Panel builders switch mains loads from 24 V controller outputs with small plug-in relays. The relays wear out, and the next person must swap one in seconds without touching a wire. They need a DIN rail relay socket with screw terminals for two changeover contacts. It snaps onto the rail by hand and comes off with a screwdriver. It holds the relay securely, releases it without a tool, shows when the input is live, survives a reversed supply and absorbs the coil's switching surge.

It fits a 35 × 7.5 × 1 mm rail (IEC 60715). The relay is 29 × 12.7 × 15.7 mm. Its pins are 0.5 × 0.8 mm and 3.6 mm long, in two rows 7.5 mm apart, at 0 (normally open), 5 (common), 10 (normally closed) and 25 mm (coil). Load terminals read common, normally open, normally closed from the top, with the input on the other side. Our 0.8 mm bridging strips must link commons, normally open contacts and inputs along a row.

We run moulding, presswork, turning and assembly. Suppliers offer casting, machining, springs, cold heading, heat treatment, plating and electronics.

| Item | Target |
|---|---|
| Volume | 300,000 a year |
| Factory cost | at most €1.60 |
| Width | at most 16 mm |
| Length across rail | at most 90 mm |
| Height from rail's back | at most 105 mm |
| Each pole | 250 V AC, 6 A; terminals at most 45 K warmer |
| Input with 0.4 W relay | 24 V DC, at most 25 mA |
| Spacing within a pole | at least 3 mm |
| Spacing, input to load | at least 5.5 mm |
| Wires | 0.14–2.5 mm²; gauge 2.8 × 2.4 mm |
| Terminal | 0.5 N·m, 0.6 × 3 mm blade; 50 N wire pull |
| Relay release | at most 30 N by finger; lift at least 2.5 mm |
| Surroundings | cabinet to 55 °C, pollution degree 2, IP20, V-0 plastic |

---

**What the brief loads**

Three cases size the parts.
- A terminal screw at 0.5 N·m pushes with about 0.5 N·m / (0.15 × 3 mm) = 1,100 N. Plastic can't carry that for years.
- Each load path carries 6 A.
- The relay must leave eight gripping contacts with no more than 30 N at a finger.

**1. Two terminals abreast, three tiers high**

Eight terminals could stand one abreast, four a side. A fourth tier adds 20.6 mm of height and 7.2 mm of length on each side, so this socket would grow to at least 114 × 95 mm. Both limits are broken, and load terminals would share a side with the input.

I put two abreast: three load tiers on one side, two single input terminals on the other. The socket is then 80.5 mm long.

The relay sets the width: 12.7 + 0.2 play + two lips of 0.55 = 14 mm. The limit of 16 would add only plastic, and 14 mm puts 35 sockets on 500 mm of rail instead of 31.

**2. Five layers across 14 mm**

The width divides into a 0.7 wall, a 5.1 layer for one pole, a 2.4 partition, a 5.1 layer for the other pole and a 0.7 wall. The partition is a 1.2 web with ribs.

Two half shells alone would leave the poles facing each other with nothing between. A separate partition parts them and becomes the floor on which the second pole is laid. Everything then drops in from one side, which serves the cost target.

**3. A clamp that closes its force in metal**

A screw threaded into the current bar is the simplest clamp. With an M3 pitch of 0.5 mm, a 0.8 mm bar gives 1.6 turns. Even on a full cylinder, 1,100 N / (π × 3 × 0.8 mm) is 146 MPa of shear, about all that copper bears.

Instead the screw stands on the bar's tongue and lifts a folded steel yoke round it. The wire is squeezed between the yoke's floor and the tongue.
- The yoke's lapped top is 1.62 mm thick, or 3.2 turns.
- Its two sides are 5 × 0.8 mm each: 1,100 / 8 = 138 MPa in tension.
- Its floor bends over a round wire: at least 1,100 × 4 / 8 / (5 × 0.8² / 6) = 1,030 MPa. That is far beyond soft DC01, and no hardened case is shown to bear it, so the floor must be made stiffer.
- The open mouth is 3.2 × 2.8 mm, and 5.5 turns close it to 0.05 mm.

The screw's head turns between two plastic collars and doesn't travel. The yoke slides in grooves of the plates on both sides, which take its torque.

**4. Bars that cross without touching**

The specified terminal order puts common on top, but its relay pin lies behind the normally open pin. The two bars must cross.

Each bar is a flat frame with tabs bent to one side. The common frame lies against one face of its layer and the normally open frame against the other. Between them remain 4.9 − 2 × 0.8 = 3.3 mm of air.

The bars are 2.4 × 0.8 mm copper: 6 / 1.92 = 3.1 A/mm². Brass would cost less, but has about four times the resistance, and heat leaves this narrow case slowly. Bars and yokes are stamped, because 300,000 sockets need 3 million bars and 2.4 million yokes.

**5. Contacts that grip, but not too hard**

Copper relaxes as a spring, so separate phosphor bronze contacts are welded to the bars. Each has two leaves 0.4 mm thick with a throat of 0.2 mm. A 0.5 mm pin bends each leaf 0.15 mm, for an estimated 2.2 N. Eight contacts hold the relay with about 16 × 2.2 × 0.55 = 19 N. A throat of 0.1 mm would grip with 2.9 N a leaf, but once the tin ran dry the release would take 30 to 32 N. The bridging strips get a similar spring with a 0.4 mm throat.

**6. One lever to lock and lift**

A wire bail would hold the relay but not lift it, and in a packed row there is no room for fingers to pull 19 N.

I use a bell crank. Its head locks over the relay's edge, and its wedge lies under the bay's floor. Pushing the head out by 14° frees the edge, then lifts the relay about 3.2 mm near its middle. The force is 19 × 16.5 / 20 = 16 N, plus a few newtons for the detent.

The detent is a finger of the partition, 2.4 mm thick and about 22 mm long to its nose. It bears on a V-shaped cam at the wedge's end and throws the lever to either stop. This saves a steel spring. A pull on the relay acts about 4 mm from the pivot and turns the head open against detent and friction, so its secure hold isn't shown yet.

**7. A rail foot without a spring**

A fixed hook takes one lip of the rail. A moulded loop on two slender legs carries the catch for the other. A steel slide and spring would be tougher but add two pieces.

The recess is 35.2 mm for the 35 mm rail. A screwdriver pocket in the loop's end releases the catch, and a lobe of the housing stops it after 1.5 mm. The push that snaps the foot on has still to be worked out.

The loop strains an estimated 3% at release. That is too much for polycarbonate to bear repeatedly, and asks for V-0 polyamide, conditioned with moisture after moulding.

**8. The input circuit**

A small FR4 board, drawn bare, is to carry a series diode against reversed supply, a freewheel diode across the coil, and the lamp's resistor of about 10 kΩ. The lamp is a bought 3 mm LED. The current is about 0.4 W / 24 V + 22 V / 10 kΩ = 19 mA.

**Making it**

- **Housing, cover, partition, lever:** injection moulded in PA6 V0, drawn across the width with 0.5° draft. The rail's seats, the flat plates and the lever's wedge have none. The screw holes stand upright although the tiers lean 10°, so one slide draws all eight; the cover's pin holes and wedge slot need another.
- **Bars:** stamped from copper strip in a progressive die, then tinned. All tabs bend one way.
- **Contacts:** stamped and formed from bronze strip, with bend radii of twice the thickness.
- **Yokes:** stamped and folded from DC01, tapped through both plies, case-hardened and zinc plated.
- **Screws:** cold headed, slotted, thread rolled, hardened and plated.
- **Bought:** LED and board components.

**Putting it together**

1. Weld the contacts to the bars, then tin them together. Slip a yoke over each tongue and turn in its screw.
2. Lay the cover on its face. Drop in the near pole, both input bars and the near coil bar.
3. Bring the lever's wedge under the bay floor and up into its slot.
4. Lay the partition over the cover's pegs.
5. Drop in the far pole and far coil bar, then the LED and the board. Solder all six pins from one side.
6. Put on the housing, whose post enters the lever's hub. Heat-stake the eight pegs in their recesses; no screws or rivets are needed.
7. Test insulation and lamp, then print the marking on the housing's side.

**Check against the brief**

| Target | Verdict |
|---|---|
| Volume | Not shown: moulding, presswork and cold heading suit it, but cycle times have to be worked out |
| Cost | Not costed against €1.60; served by moulded springs, stamped metal, staking and one-sided assembly |
| Width | Met: 14 mm of 16 |
| Length | Met: 80.5 mm of 90; about 82 with the catch drawn back |
| Height | Met: 93.7 mm of 105, lever open |
| 250 V, 6 A, 45 K | To be tested |
| Input current | To be tested; about 19 mA |
| Lamp, reversed supply, coil surge | Not shown: diodes, resistor and tracks have to be chosen and drawn |
| Spacing within a pole | To be tested; 3.3 mm where the bars cross, elsewhere it relies on ribs, and the shortest way round them has to be measured |
| Input to load | To be tested; 9.3 − 2.4 / 2 = 8.1 mm by geometry, from the normally closed bar, whose middle is 9.3 mm from the board, to the board's edge |
| Wire gauge | Met: 3.1 × 2.8 mm at the narrowest, between the lead-in ramps; 0.14 mm² wire to be tested |
| Terminal | Blade met: 0.7 mm slot, reached through a 3.5 mm hole and 3.3 mm between the collars; 0.5 N·m needs the stiffer yoke floor, then it and 50 N pull are to be tested |
| Release force | To be tested; 16 N and 3 to 5 N for the detent make 19 to 21 N. If the tin runs dry, at a friction of 0.7, 16 × 0.7 / 0.55 = 20 N and the detent make 23 to 25 N, or 20 × 0.175 / 0.15 + 5 = 28 N if the throat is stamped 0.05 mm tight; the lighter grip may run warmer |
| Lift | To be tested; 3.2 mm by geometry |
| 55 °C, IP20 | Not met at the rail catch, which 55 °C dries until it may crack; the rest to be tested |
| V-0 | Specified, not shown: the grade must be rated V-0 at 0.55 mm, as thin as the bay's lips |

The trade-offs I accept, except where I name a change:
- The contact's welding ear is only 1.2 × 0.4 mm, so it carries 12.5 A/mm² over about 1.5 mm.
- At full screw torque the plates that guide the yokes work near the resin's limit. This stays open: warm, creeping resin may need guides deeper than 1 mm.
- The lever winds up by an estimated 0.9 mm while the pins still grip, so the last of the lift comes only when they let go.
- The catch depends on conditioned polyamide; dry, it may crack. A 55 °C cabinet dries it, so the loop's legs must be longer, up into the empty corner under the input terminals; the strain that dry resin bears, and the hold left on the rail, have to be worked out.
- Creepage is too short for pollution degree 3 and for two different phases within one pole, which risk a flashover, so "one phase per pole" is printed on the housing's side, and the sheet in the box repeats it. A phase on each pole is allowed for: through the strip slots the contacts, 2 mm wide, stay 7.5 − 2 = 5.5 mm apart, and 400 V asks 4 mm at pollution degree 2. But a strip across both contacts would short the phases, so the sheet must forbid it there.
- The strip slots are open at the sides, so each end of a row, and each change of phase, needs a separating plate. That need is still missed: the plate is to be an accessory for the row, demanded by the sheet in the box, and its outline and its hold on the rail have to be worked out.

The model that follows still lacks the longer legs, the separating plate, the stiffer yoke floor and the board's components and tracks. To do next; all five hold up its release:
1. Prove the insulating walls at high voltage, between the poles too.
2. Measure push and warmth at 6 A with dry tin.
3. Recalculate the rail foot and pry oven-dried samples off a rail.
4. Work out the separating plate and its hold on the rail, then prove it at high voltage over the open strip slots.
5. Work out the input circuit, the yoke's floor and guides, the relay's hold, cycle times and cost.

design.py (build123d, millimetres) builds the pieces and their assembly, and ends with product, the parts list, where each made piece names the folder of its shop programs. Its other words: bodies: what moves as one, the first standing still; joins: how the copies of a body hold; joints: a tree, each at 0 in the pose drawn; holds_by: the pair that keeps a setting, or hand, or load; stops: copies that meet at the end of a range; couples: gears, screws, belts and cables; followers: pushed along until they touch; order: each copy with the way it comes from, and how far; show: about six seconds of the product at work; stands: false if it is held, hung or bolted down; mounted: what a wall, door or bench holds; prop: only held or worked on; limbs: a latch, tab or flap that bends as part of its piece; yearly: how many are made in a year; spec: the ratings, loads, sizes and flows of such a product; turn: leaves its place by turning; tools: tool points with their payload.

FILE: design.py
"""DIN rail relay socket, 14 mm, two changeover contacts, 24 V DC input. Side profiles are (x, z) or (x, z, corner radius)."""
from math import cos, radians, sin, tan

from build123d import *


# Layers across the width: cover, near pole, partition, far pole, housing wall
WIDTH, WALL, SEAM, DRAFT = 14, 0.7, 0.15, 0.5
ROW = 3.75  # relay pins and terminals stand in two rows 7.5 apart
FACE = WIDTH / 2
INSIDE = FACE - WALL
LAYER = 2 * (INSIDE - ROW)
MIDDLE = INSIDE - LAYER  # half the partition
WEB, RIB, NEAR_RIB, FAR_RIB, PLAY = 1.2, 0.9, 0.8, 1, 0.1
LAND = 1  # what each moulding reaches into the layer that it shuts

# Rail: IEC 60715 TH 35-7.5
RAIL_W, RAIL_H, RAIL_T, RAIL_TROUGH, RAIL_LENGTH = 35, 7.5, 1, 27, 19
RAIL_EDGE, RECESS, PRELOAD = RAIL_W / 2, 35.2, 0.4
SOLE, LIP, LEG_X = 4.5, RAIL_H - 1.1, RECESS - RAIL_EDGE
# DIN foot: a fixed hook, and a loop on two spring legs with a catch, a lead-in and a pocket for the screwdriver
HOOK = [(-18, SOLE), (-16, SOLE), (-15.2, 5.6), (-15.2, 6), (-15.8, LIP), (-18, LIP)]
HOOK_POST, HOOK_PEG = [(-21.8, 4.9), (-18, 4.9), (-18, 8.8, 0.5), (-21.8, 8.8, 1.5)], (-19.9, 6.9)  # ties the hook to both walls
LOOP = [(14, 14.3), (14, 14), (15.2, 14, 0.7), (LEG_X, RAIL_H), (LEG_X, LIP), (16.4, LIP), (16.4, 5.7), (18.9, 1.6, 1), (24, 1.5), (36, 1, 10),
        (40.9, 2.1, 1.2), (40.9, 5.4, 0.8), (39, 5.8), (35.45, 8.4),
        (35.9, 14, 0.7), (36.8, 14), (36.8, 14.3), (34, 14.3), (34, 14), (35.1, 14, 0.8), (34.6, 8.4, 5), (36.7, 1.9, 0.6), (24, 2.4),
        (19.7, 2.5, 1), (18.6, 4.3, 1), (18.6, 8), (16.9, 14, 0.9), (18.6, 14), (18.6, 14.3)]
# The rail's seats have no draft. The catch is drawn relaxed: its ramp presses the rail against hook and floor
RAMP_X = RAIL_EDGE - PRELOAD - (RAIL_H - RAIL_T - LIP)
RAIL_SEATS = [[(-17.9, 6), (-15.8, 6), (-15.8, LIP), (-RAIL_EDGE, LIP), (-RAIL_EDGE, RAIL_H), (-16, RAIL_H), (-16, 7.9), (-17.9, 7.9)],
              [(13.8, RAIL_H), (15, RAIL_H), (15, 7.9), (13.8, 7.9)],
              [(16.4, 5.7), (18.1, 5.7), (18.1, 7.1), (LEG_X, 7.1), (RAMP_X, LIP), (16.4, LIP)]]
RELEASE = [(35.5, 8.6), (37.4, 2.7, 0.5), (39.7, 3.3, 0.4), (39.7, 4.3), (39.3, 4.7), (39.3, 8.6)]

# Tiers: (outward, up) from the mouth of the screw hole
CENTRE, TIER_X, TIER_Z, STEP_X, STEP_Z, TILT = 4, 24.8, 64.7, 7.2, 20.6, 10
LOAD, INPUT = -1, 1
FRONT, KNEE, SCREW_HOLE = 5.5, -6.4, 3.5
TIER = [(-2.3, 0), (4.4, 0, 0.4), (FRONT, KNEE)]
ENTRY = [(4, -8.4), (6, -7.3), (6, -13.7), (4, -13.3)]

# Jumper slots: (outward, up) from the slot's mouth, for a strip 0.8 thick; a separating plate, still to be designed, is to shut them at each end of a row and each change of phase
JUMPER_AT, JUMPER_SLOPE, JUMPER_SEAT = (-1.2, 0, -19.8), 15, 7.6
MOUTH = [(4, 2.5), (2.8, 1.4), (0.4, 1.4), (0, 0.7), (0, -0.7), (0.5, -1.9), (2.4, -1.9), (2.8, -2.35), (3.4, -2.35), (4, -1.9)]
SLOT = [(1, 0.5), (-5, 0.5), (-5, -0.5), (1, -0.5)]
SLOT_FIELD, FIELD_DEPTH = [(1, 1.4), (-6.4, 1.4), (-6.4, -1.9), (1, -1.9)], 0.6

# Bay for a miniature power relay 29 x 12.7 x 15.7 with 5 mm pinning
BAY_X, BAY_LENGTH, BAY_WIDTH, BAY_Z, BAY_WALL = -11.7, 29.2, 12.9, 70.6, 0.9
BAY_LEFT, BAY_RIGHT, BAY_UNDER = BAY_X - BAY_WALL, BAY_X + BAY_LENGTH + BAY_WALL, BAY_Z - BAY_WALL
PITCH = 5
PIN_X = {name: BAY_X + 1.7 + k * PITCH for name, k in (("NO", 0), ("Common", 1), ("NC", 2), ("Coil", 5))}
TOWER, TOWER_KNEE, SKY = 24.2, 72, 90
FLUTE = [(BAY_X - 0.15, BAY_Z + 1), (BAY_X + 1, BAY_Z + 1), (BAY_X + 1, SKY + 15), (BAY_X - 0.45, SKY + 15)]  # up the wall over the wedge
LED_AT, LED_D, LED_BASE, LED_BEND, LED_PITCH = (24.4, -ROW, 84.7), 3, -2.9, -5.5, 2.54

# Clamp, M3; heights along the screw
THREAD, THREAD_PITCH, SCREW_LENGTH, HEAD_D, HEAD_H, DRIVE_W, DRIVE_DEPTH = 3, 0.5, 5.7, 4.2, 1.5, 0.7, 0.8
TONGUE_TOP, TONGUE_W, OPENING, TRAVEL = -9.7, 2.8, 2.8, 2.75
YOKE_L, YOKE_W, YOKE_T, YOKE_R, WINDOW_H, PLY_GAP, TAIL_W, TAIL_H = 5, 4.8, 0.8, 0.4, 3.8, 0.02, 2, 2.5
GROOVE_L, GROOVE_W, GROOVE_DEPTH, GROOVE_PITCH = 1.6, 0.5, 0.2, 1.8

# Bars, contact springs and the walls between them
BAR_T, BAR_W, BAR_R, BAR_CORNER = 0.8, 2.4, 0.7, 0.4
BEND, TAB_H = BAR_R + BAR_T, LAYER - 2 * PLAY
POCKET, JAW = YOKE_L / 2 + 0.15, 1.2
LEG = POCKET + RIB + PLAY + BAR_W / 2
SPRING_T, SPRING_R, SPRING_H, SPRING_W, EAR_W, FLARE = 0.4, 0.8, 6.7, 2, 1.2, 35
SEAT_Z = BAY_UNDER - 0.3 - SPRING_H
PIN_SPRING, JUMPER_SPRING = (0.2, 18.3), (0.4, 17.5)  # throat and lean: pins 0.5 thick bend each leaf 0.15, with 2.2 N; strips 0.8 thick 0.2, with 2.9 N
CHAMBER_Z, CHAMBER_WALL, COMB_W, COMB_Z = 59.5, 1, 2.4, BAY_UNDER - 0.5

# Lever, closed, about its pivot
PIVOT, SWING, POST_D, HUB_D, HUB_W, ARM_W = (-15, 71), 14, 2.4, 4.4, 10.2, 2
# A level land locks over the relay's edge. Beyond it the lip's underside rises, so that the lifted relay passes
LOCK = BAY_Z + 15.7 + 0.25 - PIVOT[1]
HEAD = [(-5.1, 13), (-4.2, 13), (-3.2, 13.95, 1), (2.8, LOCK), (4.4, LOCK), (7, 17.1, 0.3), (6.4, 19.2, 4), (6.8, 21.8, 0.5), (5.3, 22, 0.3),
        (5.2, 20.9), (3.5, 20.5, 0.8), (3.3, 18.9), (3.7, 18.5), (3.7, 17.6), (1.9, 17.15), (1.6, 17.55), (1.2, 17.45), (1, 16.9), (0.1, 16.6), (-0.2, 17.05),
        (-0.6, 16.95), (-0.8, 16.4), (-2.2, 16.1), (-2.4, 16.8), (-2.1, 17.3), (-3.3, 18.8, 0.8), (-5.1, 18.5, 0.4)]
# Shut, the stem lies against the bay's wall; its back leads the ejecting moment round the hub into the heel, which carries the wedge
HEEL, KEEL = -6.1, -6.6
STEM = [(-0.8, 5, 2), (-3.9, 0.5, 3), (-2.2, HEEL), (0.2, HEEL), (1.2, -1), (2.1, 0),
        (BAY_LEFT - PIVOT[0], 4), (BAY_LEFT - PIVOT[0], 15.8), (-0.8, 15.8)]
# Open, it lies against a ledge on each of the tower's two thickened cheeks
STOP = [(-4, 12.4), (-4, 6), (-1.4, 6), (-0.8, 9.4), (-0.8, 12.4)]
CHEEK, CHEEK_T = [(-17.7, 65), (-12.65, 65), (-12.65, 85.2), (-17.6, 84.3), (-19.45, 83), (-19.45, TOWER_KNEE)], 0.9
CAM_R, CAM_AT, CAM_SPAN, CAM_DROP, WEDGE_SLOT, ARM_ROOM = 18.8, -14.3, 8.2, 1.35, ARM_W + 0.4, 64.1
SLIT_X, FINGER_X, FINGER_T, FINGER_Z, NOSE_R, NOSE_AT, DETENT = 2.3, 4, 2.4, 46.5, 0.7, -7.8, 1.25

# The cover's pegs pass through partition and housing and are heat-staked in recesses of the far wall; one stands behind each clamp; board
PEG_D, PEG_HOLE, BOSS_D, STAKE_D, STAKE_H, CLAMP_PEG, GATE_POST = 2, 2.2, 4.2, 2.8, 0.6, (-5.4, -5.7), (5, 34)
BOARD_Y, BOARD_T, PIN_HOLE, LED_HOLE = 3.9, 0.8, 1.5, 0.9
PIN_TIP = BOARD_Y + BOARD_T + 0.9
BOARD = [(9.3, 28.5, 1), (24, 28.5, 1), (24, 37, 1), (21, 40, 1), (21, 50, 1), (27, 56, 1), (27, 62, 1), (25, 64, 1), (25, 67, 1), (26.8, 74, 1), (26.8, 81.2, 1),
         (19, 81.2, 1), (19, 60.2, 1), (9.3, 60.2, 1)]


# ---- Places
def station(side, k):
    return Pos(CENTRE + side * (TIER_X + k * STEP_X), 0, TIER_Z - k * STEP_Z) * Rot(Z=180 * (side == LOAD))


def tier(side, k):
    return station(side, k) * Rot(Y=TILT)


def jumper(side, k):
    return station(side, k) * Pos(JUMPER_AT) * Rot(Y=-JUMPER_SLOPE)


def jumper_seat(side, k):
    return jumper(side, k) * Pos(X=-JUMPER_SEAT) * Rot(Y=90)


def pin_seat(name):
    return Pos(PIN_X[name], 0, SEAT_Z)


def on(place, points):
    """A profile given about a place, as it lies in the side view."""
    return [((p := (place * Pos(u, 0, w)).position).X, p.Z, *r) for u, w, *r in points]


def polar(r, angle):
    return r * cos(radians(angle)), r * sin(radians(angle))


def level(y):
    return Plane.XZ.offset(-y)


LOAD_TIERS, INPUT_TIERS = [(LOAD, k) for k in range(3)], [(INPUT, k) for k in range(2)]
TIERS, JUMPERS = LOAD_TIERS + INPUT_TIERS, LOAD_TIERS[:2] + INPUT_TIERS
TERMINALS = [Pos(Y=y) * tier(*t) for y, tiers in ((-ROW, LOAD_TIERS), (ROW, LOAD_TIERS), (-ROW, INPUT_TIERS)) for t in tiers]
CLAMP_PEGS = [on(tier(*t), [CLAMP_PEG])[0] for t in INPUT_TIERS + LOAD_TIERS]
PEGS, BOARD_PEGS = [*CLAMP_PEGS[1:], (26.5, 10)], [CLAMP_PEGS[0], (13, 34), (22.5, 73)]
STAKES = PEGS + BOARD_PEGS
LAMP = Pos(LED_AT) * Rot(Y=TILT)
HINGE = Pos(PIVOT[0], 0, PIVOT[1])
LEVER_OPEN = HINGE * Rot(Y=-SWING)


# ---- Sketching
def shape(points):
    with BuildSketch() as sketch:
        Polygon(*[p[:2] for p in points])
        for x, z, r in (p for p in points if len(p) == 3):
            fillet(sketch.vertices().sort_by_distance((x, z))[0], r)
    return sketch.sketch


def box(x0, z0, x1, z1):
    return [(x0, z0), (x1, z0), (x1, z1), (x0, z1)]


def shifted(points, by, closed=True):
    """The profile moved to its left, which is inward for one that runs anticlockwise."""
    corners, out = [Vector(p[:2]) for p in points], []
    ways = [(b - a).normalized() for a, b in zip(corners, corners[1:] + corners[:closed])]
    ways = [ways[-1], *ways] if closed else [ways[0], *ways, ways[-1]]
    for p, corner, a, b in zip(points, corners, ways, ways[1:]):
        q = corner + Vector(-(a + b).Y, (a + b).X) * by / (1 + a.dot(b))
        r = p[2] - by * (1 if a.cross(b).Z > 0 else -1) if len(p) == 3 else 0
        out.append((q.X, q.Y, r) if r > 0.25 else (q.X, q.Y))
    return out


def band(path, width, over=0):
    """The outline of a strip along a path, longer at both ends by over."""
    first, last = (tuple(Vector(a) + (Vector(a) - Vector(b)).normalized() * over)[:2] for a, b in (path[:2], path[:-3:-1]))
    path = [first, *path[1:-1], last]
    return shifted(path, -width / 2, False) + shifted(path, width / 2, False)[::-1]


def drafted(sketch, y0, y1):
    """A side profile extruded from y0 to y1, narrowing by the mould's draft."""
    with BuildPart() as part:
        for face in sketch.faces():
            prism = extrude(level(y0) * face, abs(y1 - y0), dir=(0, y1 - y0, 0), mode=Mode.PRIVATE).solid()
            sides = [f for f in prism.faces() if abs(f.normal_at().Y) < 0.5]
            add(prism.draft(sides, Plane((0, y0, 0), z_dir=(0, y1 - y0, 0)), DRAFT))
    return part.part


def bent_strip(plane, points, thickness, radius, width):
    """Strip folded along a centre line in the plane."""
    with BuildPart() as part:
        with BuildLine(plane) as line:
            FilletPolyline(*points, radius=radius + thickness / 2)
        start, second = (plane.from_local_coords(p) for p in points[:2])
        with BuildSketch(Plane(start, x_dir=plane.z_dir, z_dir=second - start)):
            Rectangle(width, thickness)
        sweep(path=line.wire())
    return part.part


# ---- Bars: flat frames along paths, with tabs bent square. Tabs are (across, height over the frame's back)
EDGE = BAR_W / 2
SEAT_TAB = [(-EDGE, BEND), (EDGE, BEND), (EDGE, TAB_H, BAR_CORNER), (-EDGE, TAB_H, BAR_CORNER)]
TONGUE_TAB = [(-EDGE, BEND), (EDGE, BEND), (EDGE, 1.6), (2.1, 1.6), (2.1, (TAB_H - TONGUE_W) / 2, BAR_CORNER),
              (LEG + YOKE_L / 2, (TAB_H - TONGUE_W) / 2, BAR_CORNER), (LEG + YOKE_L / 2, (TAB_H + TONGUE_W) / 2, BAR_CORNER),
              (2, (TAB_H + TONGUE_W) / 2), (2, TAB_H, BAR_CORNER), (-EDGE, TAB_H, BAR_CORNER)]
STUB, JOG = 2.6, 1.4


def clamp_leg(side, k):
    return on(tier(side, k), [(-LEG, TONGUE_TOP - BEND), (-LEG, -13.2)])


def jumper_leg(side, k):
    """Back from the seat, then up to the bar with a jog that clears its neighbour."""
    reach = (PIN_X["NO"] + JOG - jumper(LOAD, 0).position.X) / cos(radians(JUMPER_SLOPE))
    seat, (x, z) = on(jumper(side, k), [(-JUMPER_SEAT - BEND, 0), (-reach, 0)])
    return [seat, (x, z), (x, z + 4.5), (x + side * JOG, z + 4.5 + JOG), (x + side * JOG, clamp_leg(side, k)[1][1])]


def terminal_bar(side, k, route, end):
    """Paths and tabs of a bar from its clamp along the route to its end tab, with a branch to the jumper slot if the tier has one."""
    paths, tabs = [clamp_leg(side, k) + route], [(tier(side, k) * Pos(-LEG, 0, TONGUE_TOP), TONGUE_TAB), end]
    if (side, k) in JUMPERS:
        return paths + [jumper_leg(side, k)], tabs + [(jumper_seat(side, k), SEAT_TAB)]
    return paths, tabs


def solder_tab(x, z, row=-ROW, way=-1):
    """A pin that reaches through the board from a frame in that row."""
    shoulder, tip = 4.1 if row < 0 else 2.6, PIN_TIP - row + TAB_H / 2
    half = [(EDGE, BEND), (EDGE, shoulder - 0.2), (0.5, shoulder), (0.5, tip, 0.3)]
    other = [(-u, *rest) for u, *rest in half]
    return Pos(x + way * BEND, 0, z) * Rot(Y=way * 90), [other[0], *half, *other[:0:-1]]


RUN = [clamp_leg(*t)[1][1] for t in LOAD_TIERS]
X_NO, X_COM, X_NC, X_COIL = PIN_X.values()
TOP, CROSSING, COIL_RUN = SEAT_Z - BEND, 51.5, 58
INPUT_END, COIL_END, FAR_COIL_END = (jumper_leg(INPUT, 0)[-1][0] - STUB, RUN[0]), (X_COIL - STUB, COIL_RUN), (X_COIL + 1.8, COIL_RUN)
# paths, tabs, and the way that the tabs point along y; common and NO cross on opposite sides of their layer
BARS = {
    "Common": (*terminal_bar(LOAD, 0, [(X_COM - 3, RUN[0]), (X_COM, RUN[0] + 3), (X_COM, TOP)], (pin_seat("Common"), SEAT_TAB)), -1),
    "NO": (*terminal_bar(LOAD, 1, [(X_NO, RUN[1]), (X_COM, RUN[1] + PITCH), (X_COM, CROSSING), (X_NO, CROSSING + PITCH), (X_NO, TOP)],
                         (pin_seat("NO"), SEAT_TAB)), 1),
    "NC": (*terminal_bar(LOAD, 2, [(X_COM, RUN[2]), (X_NC, RUN[2] + PITCH), (X_NC, TOP)], (pin_seat("NC"), SEAT_TAB)), 1),
    "Input": (*terminal_bar(INPUT, 0, [INPUT_END], solder_tab(*INPUT_END)), 1),
    "Coil": ([[(X_COIL, TOP), (X_COIL, COIL_RUN), COIL_END]], [(pin_seat("Coil"), SEAT_TAB), solder_tab(*COIL_END)], 1),
    "Far coil": ([[(X_COIL, TOP), (X_COIL, COIL_RUN), FAR_COIL_END]], [(pin_seat("Coil"), SEAT_TAB), solder_tab(*FAR_COIL_END, ROW, 1)], 1),
}
POLE = ["Common", "NO", "NC"]
NEXT_TIER = Pos(STEP_X, 0, -STEP_Z)
POLE_PATHS = [path for name in POLE for path in BARS[name][0]]
INPUT_PATHS = [on(place, path) for place in (Pos(), NEXT_TIER) for path in BARS["Input"][0]] + BARS["Coil"][0]
SOLDER_PINS = {net: on(place * BARS[name][1][1][0], [(0, -BAR_T / 2)])[0] for net, place, name in (
    ("A2", Pos(), "Input"), ("A1", NEXT_TIER, "Input"), ("coil-", Pos(), "Coil"), ("coil+", Pos(), "Far coil"))}
LED_PINS = on(LAMP, [(-LED_PITCH / 2, LED_BEND), (LED_PITCH / 2, LED_BEND)])


def make_bar(name):
    paths, tabs, way = BARS[name]
    up = Vector(0, way, 0)
    back = -up * TAB_H / 2
    with BuildPart() as bar:
        with BuildSketch(level(back.Y)) as frame:
            add([shape(band(path, BAR_W)) for path in paths])
            roots = [Vector(on(seat, [(0, -BEND)])[0]) for seat, _ in tabs]
            fillet([v for v in frame.vertices() if min((Vector(v) - root).length for root in roots) > EDGE + PLAY], BAR_CORNER)
        extrude(amount=BAR_T, dir=up)
        for seat, tab in tabs:
            at = Plane(seat)
            with BuildSketch(Plane(at.origin + back + (up - at.z_dir) * BEND, x_dir=at.z_dir, z_dir=at.z_dir.cross(up))):
                Circle(BEND)
                Circle(BAR_R, mode=Mode.SUBTRACT)
                Rectangle(2 * BEND, 2 * BEND, align=(Align.MIN, Align.MAX), mode=Mode.INTERSECT)
            extrude(amount=EDGE, both=True)
            with BuildSketch(Plane(at.origin + back, x_dir=at.x_dir, z_dir=at.x_dir.cross(up))):
                add(shape(tab))
            extrude(amount=BAR_T, dir=-at.z_dir)
            if tab is TONGUE_TAB:  # serrations that bite the wire
                with Locations(seat * Pos(LEG, 0, -BAR_T)), GridLocations(GROOVE_PITCH, 0, 2, 1):
                    Box(GROOVE_W, GROOVE_L, 2 * GROOVE_DEPTH, mode=Mode.SUBTRACT)
    return bar.part


def make_common_bar():
    return make_bar("Common")


def make_no_bar():
    return make_bar("NO")


def make_nc_bar():
    return make_bar("NC")


def make_input_bar():
    return make_bar("Input")


def make_coil_bar():
    return make_bar("Coil")


def make_far_coil_bar():
    return make_bar("Far coil")


# ---- Contacts and clamps
def spring_line(throat, lean):
    """Two leaves that lean in to the throat and flare out again."""
    r, a, b, top = SPRING_R + SPRING_T / 2, radians(lean), radians(FLARE), SPRING_H - 0.1
    foot, waist = EAR_W / 2 + r * tan(radians(45) + a / 2), (throat + SPRING_T) / 2 + r - r * cos((b - a) / 2) / cos((b + a) / 2)
    height = SPRING_T / 2 + (foot - waist) / tan(a)
    leaf = [(foot, SPRING_T / 2), (waist, height), (waist + (top - height) * tan(b), top)]
    return [(-x, z) for x, z in leaf[::-1]] + leaf


def make_contact(throat, lean):
    """It is welded by an ear beside the leaves, which carries no bending and lies open from above."""
    with BuildPart() as contact:
        add(bent_strip(Plane.XZ, spring_line(throat, lean), SPRING_T, SPRING_R, SPRING_W))
        Box(EAR_W, TAB_H / 2, SPRING_T, align=(Align.CENTER, Align.MIN, Align.MIN))
    return contact.part


def make_pin_contact():
    return make_contact(*PIN_SPRING)


def make_jumper_contact():
    return make_contact(*JUMPER_SPRING)


YOKE_FLOOR, YOKE_TOP, YOKE_SIDE = TONGUE_TOP - BAR_T - OPENING, WINDOW_H + 2 * YOKE_T + PLY_GAP, (YOKE_W - YOKE_T) / 2
YOKE_LINE = [(1.3, WINDOW_H + YOKE_T / 2), (-YOKE_SIDE, WINDOW_H + YOKE_T / 2), (-YOKE_SIDE, -YOKE_T / 2), (YOKE_SIDE, -YOKE_T / 2),
             (YOKE_SIDE, YOKE_TOP - YOKE_T / 2), (-YOKE_W / 2, YOKE_TOP - YOKE_T / 2)]
TAIL_X = YOKE_L / 2 + YOKE_R + YOKE_T / 2
TAIL_LINE = [(0, -YOKE_T / 2), (TAIL_X, -YOKE_T / 2), (TAIL_X, -TAIL_H)]


def make_yoke():
    """Strip folded to a cage and tapped through its two lapped ends; the floor is grooved across the wire, and its tail shuts the entry under it."""
    with BuildPart() as yoke:
        add(bent_strip(Plane.YZ, YOKE_LINE, YOKE_T, YOKE_R, YOKE_L))
        add(bent_strip(Plane.XZ, TAIL_LINE, YOKE_T, YOKE_R, TAIL_W))
        with GridLocations(GROOVE_PITCH, 0, 2, 1):
            Box(GROOVE_W, GROOVE_L, 2 * GROOVE_DEPTH, mode=Mode.SUBTRACT)
        with Locations((0, 0, YOKE_TOP)):
            Hole(THREAD / 2, depth=3 * YOKE_T)
    return yoke.part


def make_screw():
    with BuildPart() as screw:
        with BuildSketch(Plane.XZ):
            add(shape([(0, 0), (THREAD / 2 - 0.3, 0), (THREAD / 2, 0.3), (THREAD / 2, SCREW_LENGTH), (HEAD_D / 2, SCREW_LENGTH),
                       (HEAD_D / 2, SCREW_LENGTH + HEAD_H, 0.3), (0, SCREW_LENGTH + HEAD_H)]))
        revolve(axis=Axis.Z)
        with Locations((0, 0, SCREW_LENGTH + HEAD_H)):
            Box(2 * HEAD_D, DRIVE_W, 2 * DRIVE_DEPTH, mode=Mode.SUBTRACT)
    return screw.part


# ---- Mouldings
def flank(side):
    """The two upper tiers with their jumper mouths, from the tower down."""
    return [p for k in range(2) for p in on(tier(side, k), TIER + [(FRONT, -15.2)]) + on(jumper(side, k), MOUTH)]


OUTLINE = [(-RAIL_EDGE, SOLE), (-RAIL_EDGE, RAIL_H), (15.8, RAIL_H, 0.5), (13.2, 14, 0.5), (20.1, 14, 1), (20.1, SOLE, 1.8), (33, SOLE, 1.6), (33, 14, 0.8),
           (36.8, 14), (40.3, 14.8, 0.4), (40.3, 23.75), *flank(INPUT)[-2::-1], (CENTRE + TOWER, TOWER_KNEE), (CENTRE + TOWER, 84, 0.4), (17, 86),
           (17, BAY_Z), (-10.4, BAY_Z), (-10.4, 86.1, 0.4), (-18, 84.7), (-19.2, 83.5), (CENTRE - TOWER, 83.5), (CENTRE - TOWER, TOWER_KNEE),
           *flank(LOAD), *on(tier(LOAD, 2), TIER + [(FRONT, -14)]), (-39.6, 6.9, 0.6), (-39.6, 5.5, 0.6), (-35, SOLE)]
INLAY = shifted(OUTLINE, WALL + SEAM)


def laps():
    """Where the cover lies over the rim: wire faces, jumper mouths and sole."""
    zones = [on(tier(*t), [(7, -15.5), (7, KNEE - 0.2), (3, KNEE - 0.2)]) + on(jumper(*t), [(-2, 2), (-2, -4), (4.4, -4), (4.4, 0)]) for t in JUMPERS]
    return [z[::side] for z, (side, _) in zip(zones, JUMPERS)] + [on(tier(LOAD, 2), box(7, -13.9, 3, KNEE - 0.2)), box(-34.5, 4, -24.4, 6)]


def bay_opening(gap):
    """The rim is left out round the bay and under the lever's head."""
    left, right = CENTRE - TOWER + WALL + gap, BAY_RIGHT + SEAM - gap
    return shape([(left, TOWER_KNEE + 1), (BAY_LEFT, BAY_UNDER - 1), (right, BAY_UNDER - 1), (right, SKY), (left, SKY)])


def at_jumpers(points):
    return Sketch() + [shape(on(jumper(*t), points)) for t in JUMPERS]


def at_tiers(tiers, *profiles):
    return Sketch() + [shape(on(tier(*t), points)) for t in tiers for points in profiles]


def slot_backs():
    """The wall is doubled behind the sunk field of each jumper slot."""
    return shape(OUTLINE) & at_jumpers(shifted(SLOT_FIELD, -WALL))


SILL = FRONT - WALL - SEAM


def pockets(tiers):
    """Round each clamp: two jaws that hold the screw's head 2.5 under the tier, back wall and floor, and the entry's sill."""
    back, head, floor, under = POCKET + JAW, TONGUE_TOP + SCREW_LENGTH - PLAY, YOKE_FLOOR - YOKE_T, TONGUE_TOP - BAR_T - 0.05
    neck, roof, tail = THREAD / 2 + SEAM, TONGUE_TOP + PLAY, TAIL_X + YOKE_T / 2 + SEAM
    crown = head + HEAD_H + 0.3
    collar = [(back, -2.7), (3, crown + 0.9), (neck, crown + 0.9), (neck, crown), (POCKET, crown), (POCKET, head), (neck, head), (neck, head - 0.9), (POCKET, head - 0.9)]
    walls = [collar + [(POCKET, roof - RIB), (3.4, roof - RIB), (SILL, -8.05), (SILL, KNEE - 0.2), (back, KNEE - 0.2)],
             [(-u, w) for u, w in collar + [(POCKET, roof), (LEG + EDGE, roof), (LEG + EDGE, roof + RIB), (back, roof + RIB)]],
             [(-POCKET, under), (-POCKET - RIB, under), (-POCKET - RIB, floor - RIB), (2.4, floor - RIB), (2.4, floor), (-POCKET, floor)],
             box(tail, -14.8, SILL, YOKE_FLOOR)]
    return at_tiers(tiers, *walls)


def funnels(tiers, y, way):
    """A ramp on the wall at y leads each wire into its yoke."""
    ramps = []
    for side, k in tiers:
        ramp = shape([(u, side * (y + way * v)) for u, v in ((POCKET, 0), (SILL, 0), (3, LAND), (POCKET, LAND))])
        ramps.append(tier(side, k) * Pos(Z=YOKE_FLOOR - YOKE_T) * Solid.extrude(ramp.face(), (0, 0, 7)))
    return ramps


def guides(tiers, y):
    """The pockets' tops belong to the moulding that shuts them. So each yoke runs in a groove of both plates, which take its torque edgewise."""
    return [drafted(pockets(tiers), y, y - LAND), *funnels(tiers, y, -1)]


def channels(paths, rib):
    with BuildSketch() as sketch:
        add([shape(band(path, BAR_W + 2 * (PLAY + rib), BAR_R - 0.05)) for path in paths])
        add([shape(band(path, BAR_W + 2 * PLAY, BAR_R)) for path in paths], mode=Mode.SUBTRACT)
    return sketch.sketch


def uprights(places, z0, z1, thickness=CHAMBER_WALL):
    return Sketch() + [shape(box(x - thickness / 2, z0, x + thickness / 2, z1)) for x in places]


BETWEEN = [X_COM - PITCH / 2, X_COM + PITCH / 2]


def combs(z0, z1):
    """Two ribs astride the edge of each far chamber wall lengthen the way round it."""
    return uprights(BETWEEN, z0, z1, COMB_W) - uprights(BETWEEN, z0, z1, CHAMBER_WALL + 2 * PLAY)


def layer(tiers, paths, rib, y0, y1, top):
    """Pockets for the clamps, channels for the bars and a chamber for each contact. No rib stands where common and NO cross."""
    with BuildSketch() as tall:
        add(channels(paths, rib))
        add([shape(box(x, z, X_NC, SKY)) for x, z in ((X_NO - PITCH, CHAMBER_Z), (X_NO - 0.5, CROSSING - 1.7), (X_COM, RUN[1] + PITCH))], mode=Mode.SUBTRACT)
        add(shape(box(X_NO - 2.6, CROSSING + 2.6, X_NO - 0.5, CROSSING + 3.6)))
        add([uprights([x], z, top) for x, z in zip(BETWEEN, (CROSSING + 6, RUN[1] + 3.5))])  # neighbours share one wall
        add(at_tiers(tiers, box(EDGE - LEG - PLAY, -16, 0, TONGUE_TOP)), mode=Mode.SUBTRACT)
    with BuildSketch() as low:
        add([tall.sketch, pockets(tiers), channels(paths, rib) & at_tiers(tiers, box(-LEG, -16, -POCKET - 0.4, -13))])
        add(uprights([X_NO - PITCH / 2], CHAMBER_Z - 1, top))
        add(uprights([X_COIL - PITCH / 2, X_COIL + PITCH / 2], TOP - 0.3, top))
        add([shape(on(jumper(*t), box(-JUMPER_SEAT - 1.1, way * 1.9, -3, way * (1.9 + RIB)))) for t in tiers if t in JUMPERS for way in (-1, 1)])
    shut = y0 + LAYER - LAND
    return [drafted(low.sketch, y0, shut), drafted(tall.sketch, y0, y1), *funnels(tiers, y0, 1)]


def boss(at, y0, y1, outside, bore=0):
    with BuildPart() as part:
        with BuildSketch() as round_:
            with Locations(at):
                Circle(outside / 2)
        add(drafted(round_.sketch, y0, y1))
        if bore:
            with BuildSketch(level(y0)), Locations(at):
                Circle(bore / 2)
            extrude(amount=y0 - y1, mode=Mode.SUBTRACT)
    return part.part


def peg(at, y0, y1, d, point):
    """With a pointed end that finds its hole."""
    rod = boss(at, y0, y1, d).solid()
    return rod.chamfer(point, None, rod.edges().filter_by(GeomType.CIRCLE).sort_by(SortBy.RADIUS)[:1])


def post_coring():
    return boss(PIVOT, FACE, HUB_W / 2 + 1, PEG_D)


def cheek(side):
    """With its ledge; the far one grows out of the housing's rim, the near one out of the bay's wall."""
    pad = shape(on(Pos(X=-0.2 * side), CHEEK))
    ledge = pad & shape(on(LEVER_OPEN, STOP))
    return [drafted(pad, side * INSIDE, side * (INSIDE - CHEEK_T)), drafted(ledge, side * INSIDE, side * (HUB_W / 2 - 1.2))]


def make_housing():
    with BuildPart() as housing:
        add(drafted(shape(OUTLINE) + shape(HOOK) + shape(LOOP), -FACE, FACE))
        add(drafted(shape(shifted(OUTLINE, WALL)) + bay_opening(0), -FACE, INSIDE), mode=Mode.SUBTRACT)
        add(drafted(shape(RELEASE), -FACE, INSIDE), mode=Mode.SUBTRACT)  # pocket for the screwdriver
        with BuildSketch(Plane.XZ):
            add([shape(seat) for seat in RAIL_SEATS])
        extrude(amount=FACE, both=True)
        with BuildSketch(level(-INSIDE)):
            add([shape(shifted(zone, -0.1)) for zone in laps()])
        with BuildSketch(level(FIELD_DEPTH - INSIDE)):
            add(at_jumpers(shifted(SLOT_FIELD, -WALL - PLAY)))
        extrude(amount=2 * WALL, mode=Mode.SUBTRACT)
        extrude(level(INSIDE) * (slot_backs() & shape(shifted(OUTLINE, WALL / 2))), FIELD_DEPTH, dir=(0, -1, 0))
        for side, k in TIERS:  # wire entries, for gauge A3 of IEC 60947-1
            add(drafted(shape(on(tier(side, k), ENTRY)), -FACE, INSIDE if side == LOAD else -MIDDLE), mode=Mode.SUBTRACT)
        add(drafted(at_jumpers(shifted(SLOT, -0.12)), -FACE, FACE), mode=Mode.SUBTRACT)
        with BuildSketch(level(FACE)):
            add(at_jumpers(SLOT_FIELD))
        extrude(amount=FIELD_DEPTH, mode=Mode.SUBTRACT)
        with BuildSketch(level(BAY_WIDTH / 2)):  # the lips guide the relay
            add(shape(box(BAY_X, BAY_Z, BAY_X + BAY_LENGTH, SKY)))
        extrude(amount=1, mode=Mode.SUBTRACT)
        with BuildSketch(Plane(LAMP)):  # the lamp slides into a notch
            Circle(LED_D / 2 + 0.1)
            Trapezoid(LED_D + 0.3, ROW, 89, align=(Align.CENTER, Align.MAX))
        extrude(amount=1, both=True, mode=Mode.SUBTRACT)
        # bosses, the hook's post, the lever's cheek and post, the far yokes' guides, a comb astride the far chambers' walls
        add([boss(at, INSIDE, BOARD_Y + BOARD_T if at in BOARD_PEGS else INSIDE - LAND, BOSS_D) for at in STAKES])
        add(drafted(shape(HOOK_POST), INSIDE, -INSIDE))
        add(cheek(1))
        add([boss(PIVOT, INSIDE, HUB_W / 2 + PLAY, BOSS_D), peg(PIVOT, INSIDE, PLAY - INSIDE, POST_D, 0.3)])
        add(post_coring(), mode=Mode.SUBTRACT)
        add(guides(LOAD_TIERS, INSIDE))
        add(drafted(at_tiers(LOAD_TIERS, [(3.2, -0.5), (4.1, -0.5), (5.2, KNEE), (5.2, -7.7), (SILL, -8.05), (3.2, -8.9)], box(4, -15.6, 5, -13.4),
                             box(1.6, -1.5, 3.3, -0.5), [(-3.8, -2.8), (-3.8, -1.1), (-2.2, -0.5), (-1.6, -0.5), (-1.6, -1.5)]), INSIDE, INSIDE - LAND))
        extrude(level(INSIDE) * combs(CHAMBER_Z, COMB_Z - PLAY), LAND, dir=(0, -1, 0))
        add([boss(at, FACE, INSIDE, STAKE_D + PLAY) for at in STAKES], mode=Mode.SUBTRACT)
        add([boss(at, -INSIDE, INSIDE, PEG_HOLE) for at in [*STAKES, HOOK_PEG]], mode=Mode.SUBTRACT)
        with Locations([at.position for at in TERMINALS]):  # upright in the leaning tiers, so that one slide draws them all
            Hole(SCREW_HOLE / 2, depth=1.2)
    return housing.part


def make_cover(staked=True):
    with BuildPart() as cover:
        with BuildSketch(level(-INSIDE)):
            add([shape(zone) for zone in laps()] + [bay_opening(SEAM)])
            add(shape(OUTLINE), mode=Mode.INTERSECT)
            add(shape(INLAY))
            add(at_jumpers(SLOT), mode=Mode.SUBTRACT)
        extrude(amount=WALL)
        extrude(level(-INSIDE) * (slot_backs() - at_jumpers(SLOT)), FIELD_DEPTH, dir=(0, 1, 0))
        with BuildSketch(level(-FACE)):
            add(at_jumpers(SLOT_FIELD))
        extrude(amount=-FIELD_DEPTH, mode=Mode.SUBTRACT)
        relay = shape(box(BAY_X, BAY_Z, BAY_X + BAY_LENGTH, SKY))
        add(drafted(shape(box(BAY_LEFT, BAY_UNDER, BAY_RIGHT, 85.7)) - relay, -INSIDE, INSIDE - PLAY))
        extrude(level(-BAY_WIDTH / 2) * relay, amount=-1, mode=Mode.SUBTRACT)
        with BuildSketch(Plane.XY.offset(BAY_Z).reverse()):  # funnels for the relay's pins
            with Locations([(x, y) for x in PIN_X.values() for y in (-ROW, ROW)]):
                Rectangle(1.3, 1.6)
        extrude(amount=BAY_WALL, taper=14, mode=Mode.SUBTRACT)
        extrude(Plane.XZ * uprights(BETWEEN, COMB_Z, BAY_UNDER + 0.2, COMB_W), INSIDE, dir=(0, -1, 0))
        extrude(Plane.XZ * combs(COMB_Z, BAY_UNDER + 0.2), INSIDE - PLAY, dir=(0, 1, 0))
        with BuildSketch(Plane.XZ):  # slot for the wedge
            add(shape(box(BAY_LEFT - 1, BAY_UNDER - 1, PIVOT[0] + CAM_R + 0.4, BAY_Z + 1)))
            add(shape(FLUTE))
        extrude(amount=WEDGE_SLOT / 2, both=True, mode=Mode.SUBTRACT)
        with BuildSketch(Plane(LAMP)):  # tab that shuts the lamp's notch
            add(shape(box(-LED_D / 2, ROW - FACE, LED_D / 2, -1.1)))
            Circle(LED_D / 2 + 0.1, mode=Mode.SUBTRACT)
        extrude(amount=-1)
        # ribs of the near pole and the input, a ledge under the lamp, the lever's cheek with the post's socket, pegs
        add(layer(TIERS, POLE_PATHS + INPUT_PATHS, NEAR_RIB, -INSIDE, -MIDDLE, BAY_UNDER + 0.2))
        add(drafted(uprights(BETWEEN, CHAMBER_Z, ARM_ROOM, CHAMBER_WALL - 2 * PLAY), -MIDDLE, MIDDLE - WEB - PLAY))  # tongues into the partition
        add(drafted(shape(on(LAMP, box(-0.8, LED_BASE - 0.9, 0.8, LED_BASE - PLAY))), -INSIDE, 1 - ROW))
        add(cheek(-1))
        add(boss(PIVOT, -INSIDE, 0, POST_D + WALL), mode=Mode.SUBTRACT)
        add(boss(PIVOT, -INSIDE, -HUB_W / 2 - PLAY, POST_D + 2 * WALL, POST_D - PLAY))
        add([drafted(shape(box(x - 2, z - RIB / 2, x + 2, z + RIB / 2)), -INSIDE, -MIDDLE - LAND) for x, z in STAKES])
        add(peg(HOOK_PEG, -INSIDE, 0, PEG_HOLE - PLAY, 0.35))
        for at in STAKES:
            add([boss(at, -INSIDE, INSIDE, PEG_D), boss(at, INSIDE, INSIDE + STAKE_H, STAKE_D)] if staked else peg(at, -INSIDE, INSIDE + 1.7, PEG_D, 0.35))
    return cover.part


def make_partition():
    """A ribbed web that parts the poles and carries the far one, the board and the lever's detent."""
    finger_back, clear = FINGER_X + FINGER_T, BAY_UNDER - PLAY
    behind, nose = finger_back + DETENT + 0.2, on(HINGE, [polar(CAM_R - DETENT + NOSE_R, NOSE_AT)])[0]
    left, right, low = X_NO - (PITCH + CHAMBER_WALL) / 2, X_NC + EDGE + PLAY, ARM_ROOM - RIB
    finger = shape(box(FINGER_X, FINGER_Z - 5, finger_back, clear))
    screen = [(left, low), (right, low), (right, TOP), (SLIT_X, TOP), (SLIT_X, 66.5), (right, 67.5), (right, clear), (left, clear)]  # behind the wedge
    with BuildSketch() as plate:
        add(shape(INLAY))
        add(at_tiers(LOAD_TIERS, [(4, -8.6), (FRONT - 0.1, -7.8), (FRONT - 0.1, -13.35), (4, -13.1)]))
        add(at_jumpers(SLOT), mode=Mode.SUBTRACT)
        add(shape([(-17.5, ARM_ROOM), (SLIT_X, ARM_ROOM), (SLIT_X, FINGER_Z, 0.7), (FINGER_X, FINGER_Z, 0.7), (FINGER_X, clear),
                   (finger_back, clear), (finger_back, FINGER_Z, 0.7), (behind, FINGER_Z, 0.7), (behind, clear),
                   (BAY_RIGHT + SEAM, clear), (BAY_RIGHT + SEAM, 77), (30, 77), (30, SKY), (-30, SKY), (-30, ARM_ROOM)]), mode=Mode.SUBTRACT)
        add(shape(shifted(HOOK_POST, -SEAM)), mode=Mode.SUBTRACT)
    with BuildSketch() as hollows:  # what is left holds the near bars and yokes down
        offset(plate.sketch, -RIB)
        add([shape(band(path, RIB, BEND + 0.5)) for path in POLE_PATHS + INPUT_PATHS], mode=Mode.SUBTRACT)
        add(uprights(BETWEEN, CHAMBER_Z, ARM_ROOM + 1, CHAMBER_WALL + 2 * PLAY))
        add(at_tiers(TIERS, box(-POCKET - 0.4, -14.5, FRONT, -1), box(-7, -4.5, -POCKET, -1)), mode=Mode.SUBTRACT)
        add(at_tiers(TIERS, box(-1.8, -13.8, 1.8, -2)))
        add([pockets(TIERS), finger], mode=Mode.SUBTRACT)
    with BuildPart() as partition:
        extrude(level(MIDDLE) * plate.sketch, 2 * MIDDLE, dir=(0, -1, 0))
        extrude(level(-MIDDLE) * hollows.sketch, 2 * MIDDLE - WEB, dir=(0, 1, 0), mode=Mode.SUBTRACT)
        with BuildSketch(Plane.XZ), Locations((nose[0] + NOSE_R, nose[1])):
            SlotCenterToCenter(2 * NOSE_R, 2 * NOSE_R)
        extrude(amount=MIDDLE, both=True)
        add([drafted(finger, way * MIDDLE, way * ROW) for way in (-1, 1)])
        add(guides(TIERS, -MIDDLE))
        add(drafted(shape(screen) - uprights(BETWEEN, COMB_Z - PLAY, SKY, COMB_W + 2 * PLAY), MIDDLE, MIDDLE + WEB))
        add(layer(LOAD_TIERS, POLE_PATHS, FAR_RIB, MIDDLE, INSIDE - PLAY, clear))
        add(drafted(channels(BARS["Far coil"][0], FAR_RIB), MIDDLE, BOARD_Y))
        add(boss(GATE_POST, MIDDLE, -ROW, PEG_D))
        for at in STAKES:
            add([boss(at, MIDDLE, y, BOSS_D) for y in (-MIDDLE - LAND, BOARD_Y if at in BOARD_PEGS else INSIDE - LAND)])
        with Locations(Plane.XZ), Locations(*STAKES, *list(SOLDER_PINS.values())[:3]):
            Hole((PEG_D + PLAY) / 2)
    return partition.part


def make_lever():
    cam = [polar(CAM_R - CAM_DROP, CAM_AT - CAM_SPAN), (*polar(CAM_R, CAM_AT), 0.3), polar(CAM_R - CAM_DROP, CAM_AT + CAM_SPAN)]
    root = [(2.1, -0.7, 1.4), (2.1, 1), (0, 1), (-0.8, KEEL), (5, KEEL), (8.8, HEEL)]  # deepened, and blended into the hub
    crank = [*root, (15, HEEL), *cam, (16.7, -1.3, 0.3), (14.9, -1.2, 1), (13.8, -1.35)]
    with BuildPart() as lever:
        with BuildSketch(Plane.XZ):
            add(shape(crank))
        extrude(amount=ARM_W / 2, both=True)
        with BuildSketch() as stem:  # hub and stem
            Circle(HUB_D / 2)
            add(shape(STEM))
        for way in (-1, 1):
            add(drafted(shape(HEAD), 0, way * FACE))
            add(drafted(stem.sketch, 0, way * HUB_W / 2))
        with Locations(level(HUB_W / 2).reverse()):
            CounterSinkHole(POST_D / 2 + PLAY, POST_D / 2 + 0.4)
    return lever.part


# ---- Board and bought parts
def make_board():
    with BuildPart() as board:
        with BuildSketch(Plane.XY.offset(BOARD_T).reverse()):
            add(shape(BOARD))
            for d, places in ((PIN_HOLE, SOLDER_PINS.values()), (LED_HOLE, LED_PINS), (PEG_HOLE, BOARD_PEGS)):
                with Locations(*places):
                    Circle(d / 2, mode=Mode.SUBTRACT)
        extrude(amount=BOARD_T)
    return board.part


def make_led():
    drop = LED_BEND - LED_BASE
    with BuildPart() as led:
        with BuildSketch(Plane.XZ):
            add(shape([(0, 0), (1.9, 0), (1.9, 1), (LED_D / 2, 1), (LED_D / 2, 5.2, 1.45), (0, 5.2)]))
        revolve(axis=Axis.Z)
        lead = bent_strip(Plane.YZ, [(0, 0), (0, drop), (ROW + PIN_TIP, drop)], 0.5, 0.5, 0.5)
        with GridLocations(LED_PITCH, 0, 2, 1):
            add(lead)
    return led.part


def make_rail():
    web, top = (RAIL_TROUGH - RAIL_T) / 2, RAIL_H - RAIL_T / 2
    half = [(web, RAIL_T / 2), (web, top), (RAIL_W / 2, top)]
    return bent_strip(Plane.XZ, [(-x, z) for x, z in half[::-1]] + half, RAIL_T, 0.8, RAIL_LENGTH)

if __name__ == "__main__":
    near, far = Pos(Y=-ROW), Pos(Y=ROW)
    screw, yoke, pin_contact, jumper_contact = make_screw(), make_yoke(), make_pin_contact(), make_jumper_contact()
    common_bar, no_bar, nc_bar, input_bar = make_common_bar(), make_no_bar(), make_nc_bar(), make_input_bar()
    jumpers = [(row, (side, k)) for row, side in ((near, LOAD), (far, LOAD), (near, INPUT)) for k in range(2)]
    assembly = Compound(children=[
        Location() * make_housing(),  # Housing-1
        Location() * make_cover(),  # Cover-1
        Location() * make_partition(),  # Partition-1
        LEVER_OPEN * make_lever(),  # Lever-1
        *[place * Pos(Z=TONGUE_TOP) * screw for place in TERMINALS],  # Clamp screw
        *[place * Pos(Z=YOKE_FLOOR) * yoke for place in TERMINALS],  # Yoke
        *[row * common_bar for row in (near, far)],  # Common bar
        *[row * no_bar for row in (near, far)],  # NO bar
        *[row * nc_bar for row in (near, far)],  # NC bar
        *[place * input_bar for place in (near, near * NEXT_TIER)],  # Input bar
        near * make_coil_bar(),  # Coil bar-1
        far * make_far_coil_bar(),  # Far coil bar-1
        *[row * pin_seat(name) * Rot(Z=180 * (name == "Common")) * pin_contact for row in (near, far) for name in POLE + ["Coil"]],  # Pin contact
        *[row * jumper_seat(*t) * Rot(Z=180 * (t == (LOAD, 1))) * jumper_contact for row, t in jumpers],  # Jumper contact
        Pos(Y=BOARD_Y) * Rot(X=-90) * make_board(),  # Input board-1
        LAMP * Pos(Z=LED_BASE) * make_led(),  # LED-1
        Location() * make_rail(),  # DIN rail-1
    ])

# Each bar with the contacts welded to it and the number of its clamp
CONDUCTORS = {
    "Common bar-1": (["Pin contact-1", "Jumper contact-1"], 1), "NO bar-1": (["Pin contact-2", "Jumper contact-2"], 2), "NC bar-1": (["Pin contact-3"], 3),
    "Common bar-2": (["Pin contact-5", "Jumper contact-3"], 4), "NO bar-2": (["Pin contact-6", "Jumper contact-4"], 5), "NC bar-2": (["Pin contact-7"], 6),
    "Input bar-1": (["Jumper contact-5"], 7), "Input bar-2": (["Jumper contact-6"], 8),
    "Coil bar-1": (["Pin contact-4"], None), "Far coil bar-1": (["Pin contact-8"], None),
}
CLAMPS = {n: Plane(place) for n, place in enumerate(TERMINALS, 1)}
TURNS = 360 * TRAVEL / THREAD_PITCH
FROM_FAR = {"from": [0, 1, 0], "travel": 25}
GREY, RESIN = "#b4b5b1 plastic", "PA6 V0"


def fit(*bars):
    """Each bar gets its contacts, yoke and screw, and drops into its channel."""
    for bar in bars:
        contacts, n = CONDUCTORS[bar]
        steps = [{"put": [bar]}, {"put": contacts, **FROM_FAR}]
        if n:  # the screw is turned in, not pushed
            steps += [{"put": [f"Yoke-{n}"], "from": CLAMPS[n].x_dir, "travel": 10}, {"put": [f"Clamp screw-{n}"], "from": CLAMPS[n].z_dir, "travel": 10}]
        yield from ({"group": f"{bar} set", "steps": steps}, {"put": [f"@{bar} set"], **FROM_FAR})


def made(material, finish, *names, **more):
    return {name: {"folder": name.lower().replace(" ", "_"), "material": material, "finish": finish, **more} for name in names}


def thread(male, z0, z1):
    return [{"male": male, "d": THREAD, "pitch": THREAD_PITCH, "from": [0, 0, z0], "to": [0, 0, z1]}]


product = {
    "name": "DIN rail relay socket",
    "yearly": 300000,
    "pieces": {
        **made(RESIN, GREY, "Housing", "Partition"),
        **made(RESIN, GREY, "Cover", set=True),
        **made(RESIN, "#e6821a plastic", "Lever"),
        **made("bolt steel 23MnB4", "zinc steel", "Clamp screw", threads=thread(True, 0, SCREW_LENGTH - 1.5 * THREAD_PITCH)),
        **made("steel DC01", "zinc steel", "Yoke", threads=thread(False, YOKE_TOP, WINDOW_H)),
        **made("copper ETP", "tin", "Common bar", "NO bar", "NC bar", "Input bar", "Coil bar", "Far coil bar"),
        **made("phosphor bronze", "tin", "Pin contact", "Jumper contact"),
        **made("FR4", "green plastic", "Input board"),
        "LED": {"bought": "yellow-green low-current lamp LED, 3 mm, 2 V 7 mA at most, with formed leads", "finish": "#a9b82c plastic", "grams": 0.15},
        # The rail is the cabinet's: it carries the socket and isn't supplied with it
        "DIN rail": {"bought": "DIN rail IEC 60715 TH 35-7.5", "finish": "zinc steel", "material": "galvanised steel DX51D", "prop": True},
    },
    "bodies": {"frame": ["Housing-1"], "lever": ["Lever-1"],
               **{f"screw {n}": [f"Clamp screw-{n}"] for n in CLAMPS}, **{f"yoke {n}": [f"Yoke-{n}"] for n in CLAMPS}},
    # The stakes are made with heat; each contact is laser welded while it still hangs on its piloted carrier
    "joins": [["Cover-1", "Housing-1", "stake"], ["Housing-1", "DIN rail-1", "snap"],
              *[[contact, bar, "weld"] for bar, (contacts, _) in CONDUCTORS.items() for contact in contacts],
              *[[copy, "Input board-1", "solder"] for copy in ("Input bar-1", "Input bar-2", "Coil bar-1", "Far coil bar-1", "LED-1")]],
    "joints": [{"name": "lever", "type": "hinge", "on": "frame", "moves": "lever", "at": HINGE.position, "axis": [0, 1, 0], "range": [0, SWING],
                "holds_by": ["Partition-1", "Lever-1"]},
               *[{"name": f"screw {n}", "type": "hinge", "on": "frame", "moves": f"screw {n}", "at": at.origin, "axis": -at.z_dir, "range": [0, TURNS]}
                 for n, at in CLAMPS.items()],
               *[{"name": f"yoke {n}", "type": "slide", "on": "frame", "moves": f"yoke {n}", "at": at.origin + at.z_dir * TONGUE_TOP, "axis": at.z_dir,
                  "range": [0, TRAVEL]} for n, at in CLAMPS.items()]],
    "couples": [{"follows": f"yoke {n}", "drive": f"screw {n}", "ratio": THREAD_PITCH / 360, "between": [f"Yoke-{n}", f"Clamp screw-{n}"]} for n in CLAMPS],
    "limbs": [{"name": "detent", "of": "Partition-1", "box": [[SLIT_X + 0.05, -INSIDE, FINGER_Z + 0.7], [FINGER_X + FINGER_T + 0.5, INSIDE, BAY_UNDER]],
               "at": [FINGER_X + FINGER_T / 2, 0, FINGER_Z + 0.7], "axis": [0, 1, 0], "range": [0, 3.45]}],
    "followers": [{"joint": "detent", "between": ["detent", "Lever-1"], "toward": -1}],
    "stops": [*[{"joint": "lever", "at": at, "between": ["Lever-1", copy]} for at, copy in ((0, "Housing-1"), (0, "Cover-1"), (SWING, "Cover-1"))],
              *[{"joint": f"yoke {n}", "at": 0, "between": [f"Yoke-{n}", "Partition-1" if at.origin.Y > 0 else "Cover-1"]} for n, at in CLAMPS.items()],
              *[{"joint": f"yoke {n}", "at": TRAVEL, "between": [f"Yoke-{n}", bar]} for bar, (_, n) in CONDUCTORS.items() if n]],
    "order": [{"put": ["Cover-1"]},
              *fit("NC bar-1", "NO bar-1", "Common bar-1", "Input bar-1", "Input bar-2", "Coil bar-1"),
              {"put": ["Lever-1"], "turn": {"at": HINGE.position, "axis": [0, 1, 0], "angle": SWING}, "path": [[-2, 0, 0], [0, 0, -0.75], [0, 25, 0]]},
              {"put": ["Partition-1"], **FROM_FAR},
              *fit("NC bar-2", "NO bar-2", "Common bar-2", "Far coil bar-1"),
              {"put": ["LED-1"], **FROM_FAR}, {"put": ["Input board-1"], **FROM_FAR},
              {"put": ["Housing-1"], **FROM_FAR},
              # The fitter hooks the socket on the fixed rail and rocks it down; here the rail moves
              {"put": ["DIN rail-1"], "turn": {"at": [-RAIL_W / 2, 0, RAIL_H], "axis": [0, 1, 0], "angle": 4}, "path": [[2.5, 0, -0.2], [0, 0, -15]]}],
    "show": [{"move": {"lever": SWING}, "seconds": 1}, {"move": {f"screw {n}": TURNS for n in CLAMPS}, "seconds": 2.5}, {"light": True, "seconds": 1},
             {"light": False, "seconds": 0.5}, {"move": {"lever": 0}, "seconds": 1}],
    "stands": False,
    "mounted": ["DIN rail-1"],
    "spec": {"size": [80.5, WIDTH, 93.7], "mates": [["Housing-1", "DIN foot"]],
             # The catch is the housing's spring loop, no joint: a screwdriver draws it back and the socket tilts off its hook
             "swap": {"pull": [0, 0, 1], "grip": "Housing-1", "release": "rail catch", "live": False, "tools": True},
             # Ratings of each load pole, behind the cabinet's fuse; board and lamp are on the separate 24 V DC input
             "volts": 250, "amps": 6, "hz": 50, "ka": 1, "watts_lost": 0.4, "ip": 20,
             "work": [{"drive": "screw 1", "by": "hand", "out": "yoke 1", "travel": TRAVEL}],
             "loads": [{"joint": "lever", "newtons": 30}, {"joint": "screw 1", "newton_metres": 0.5}]},
}
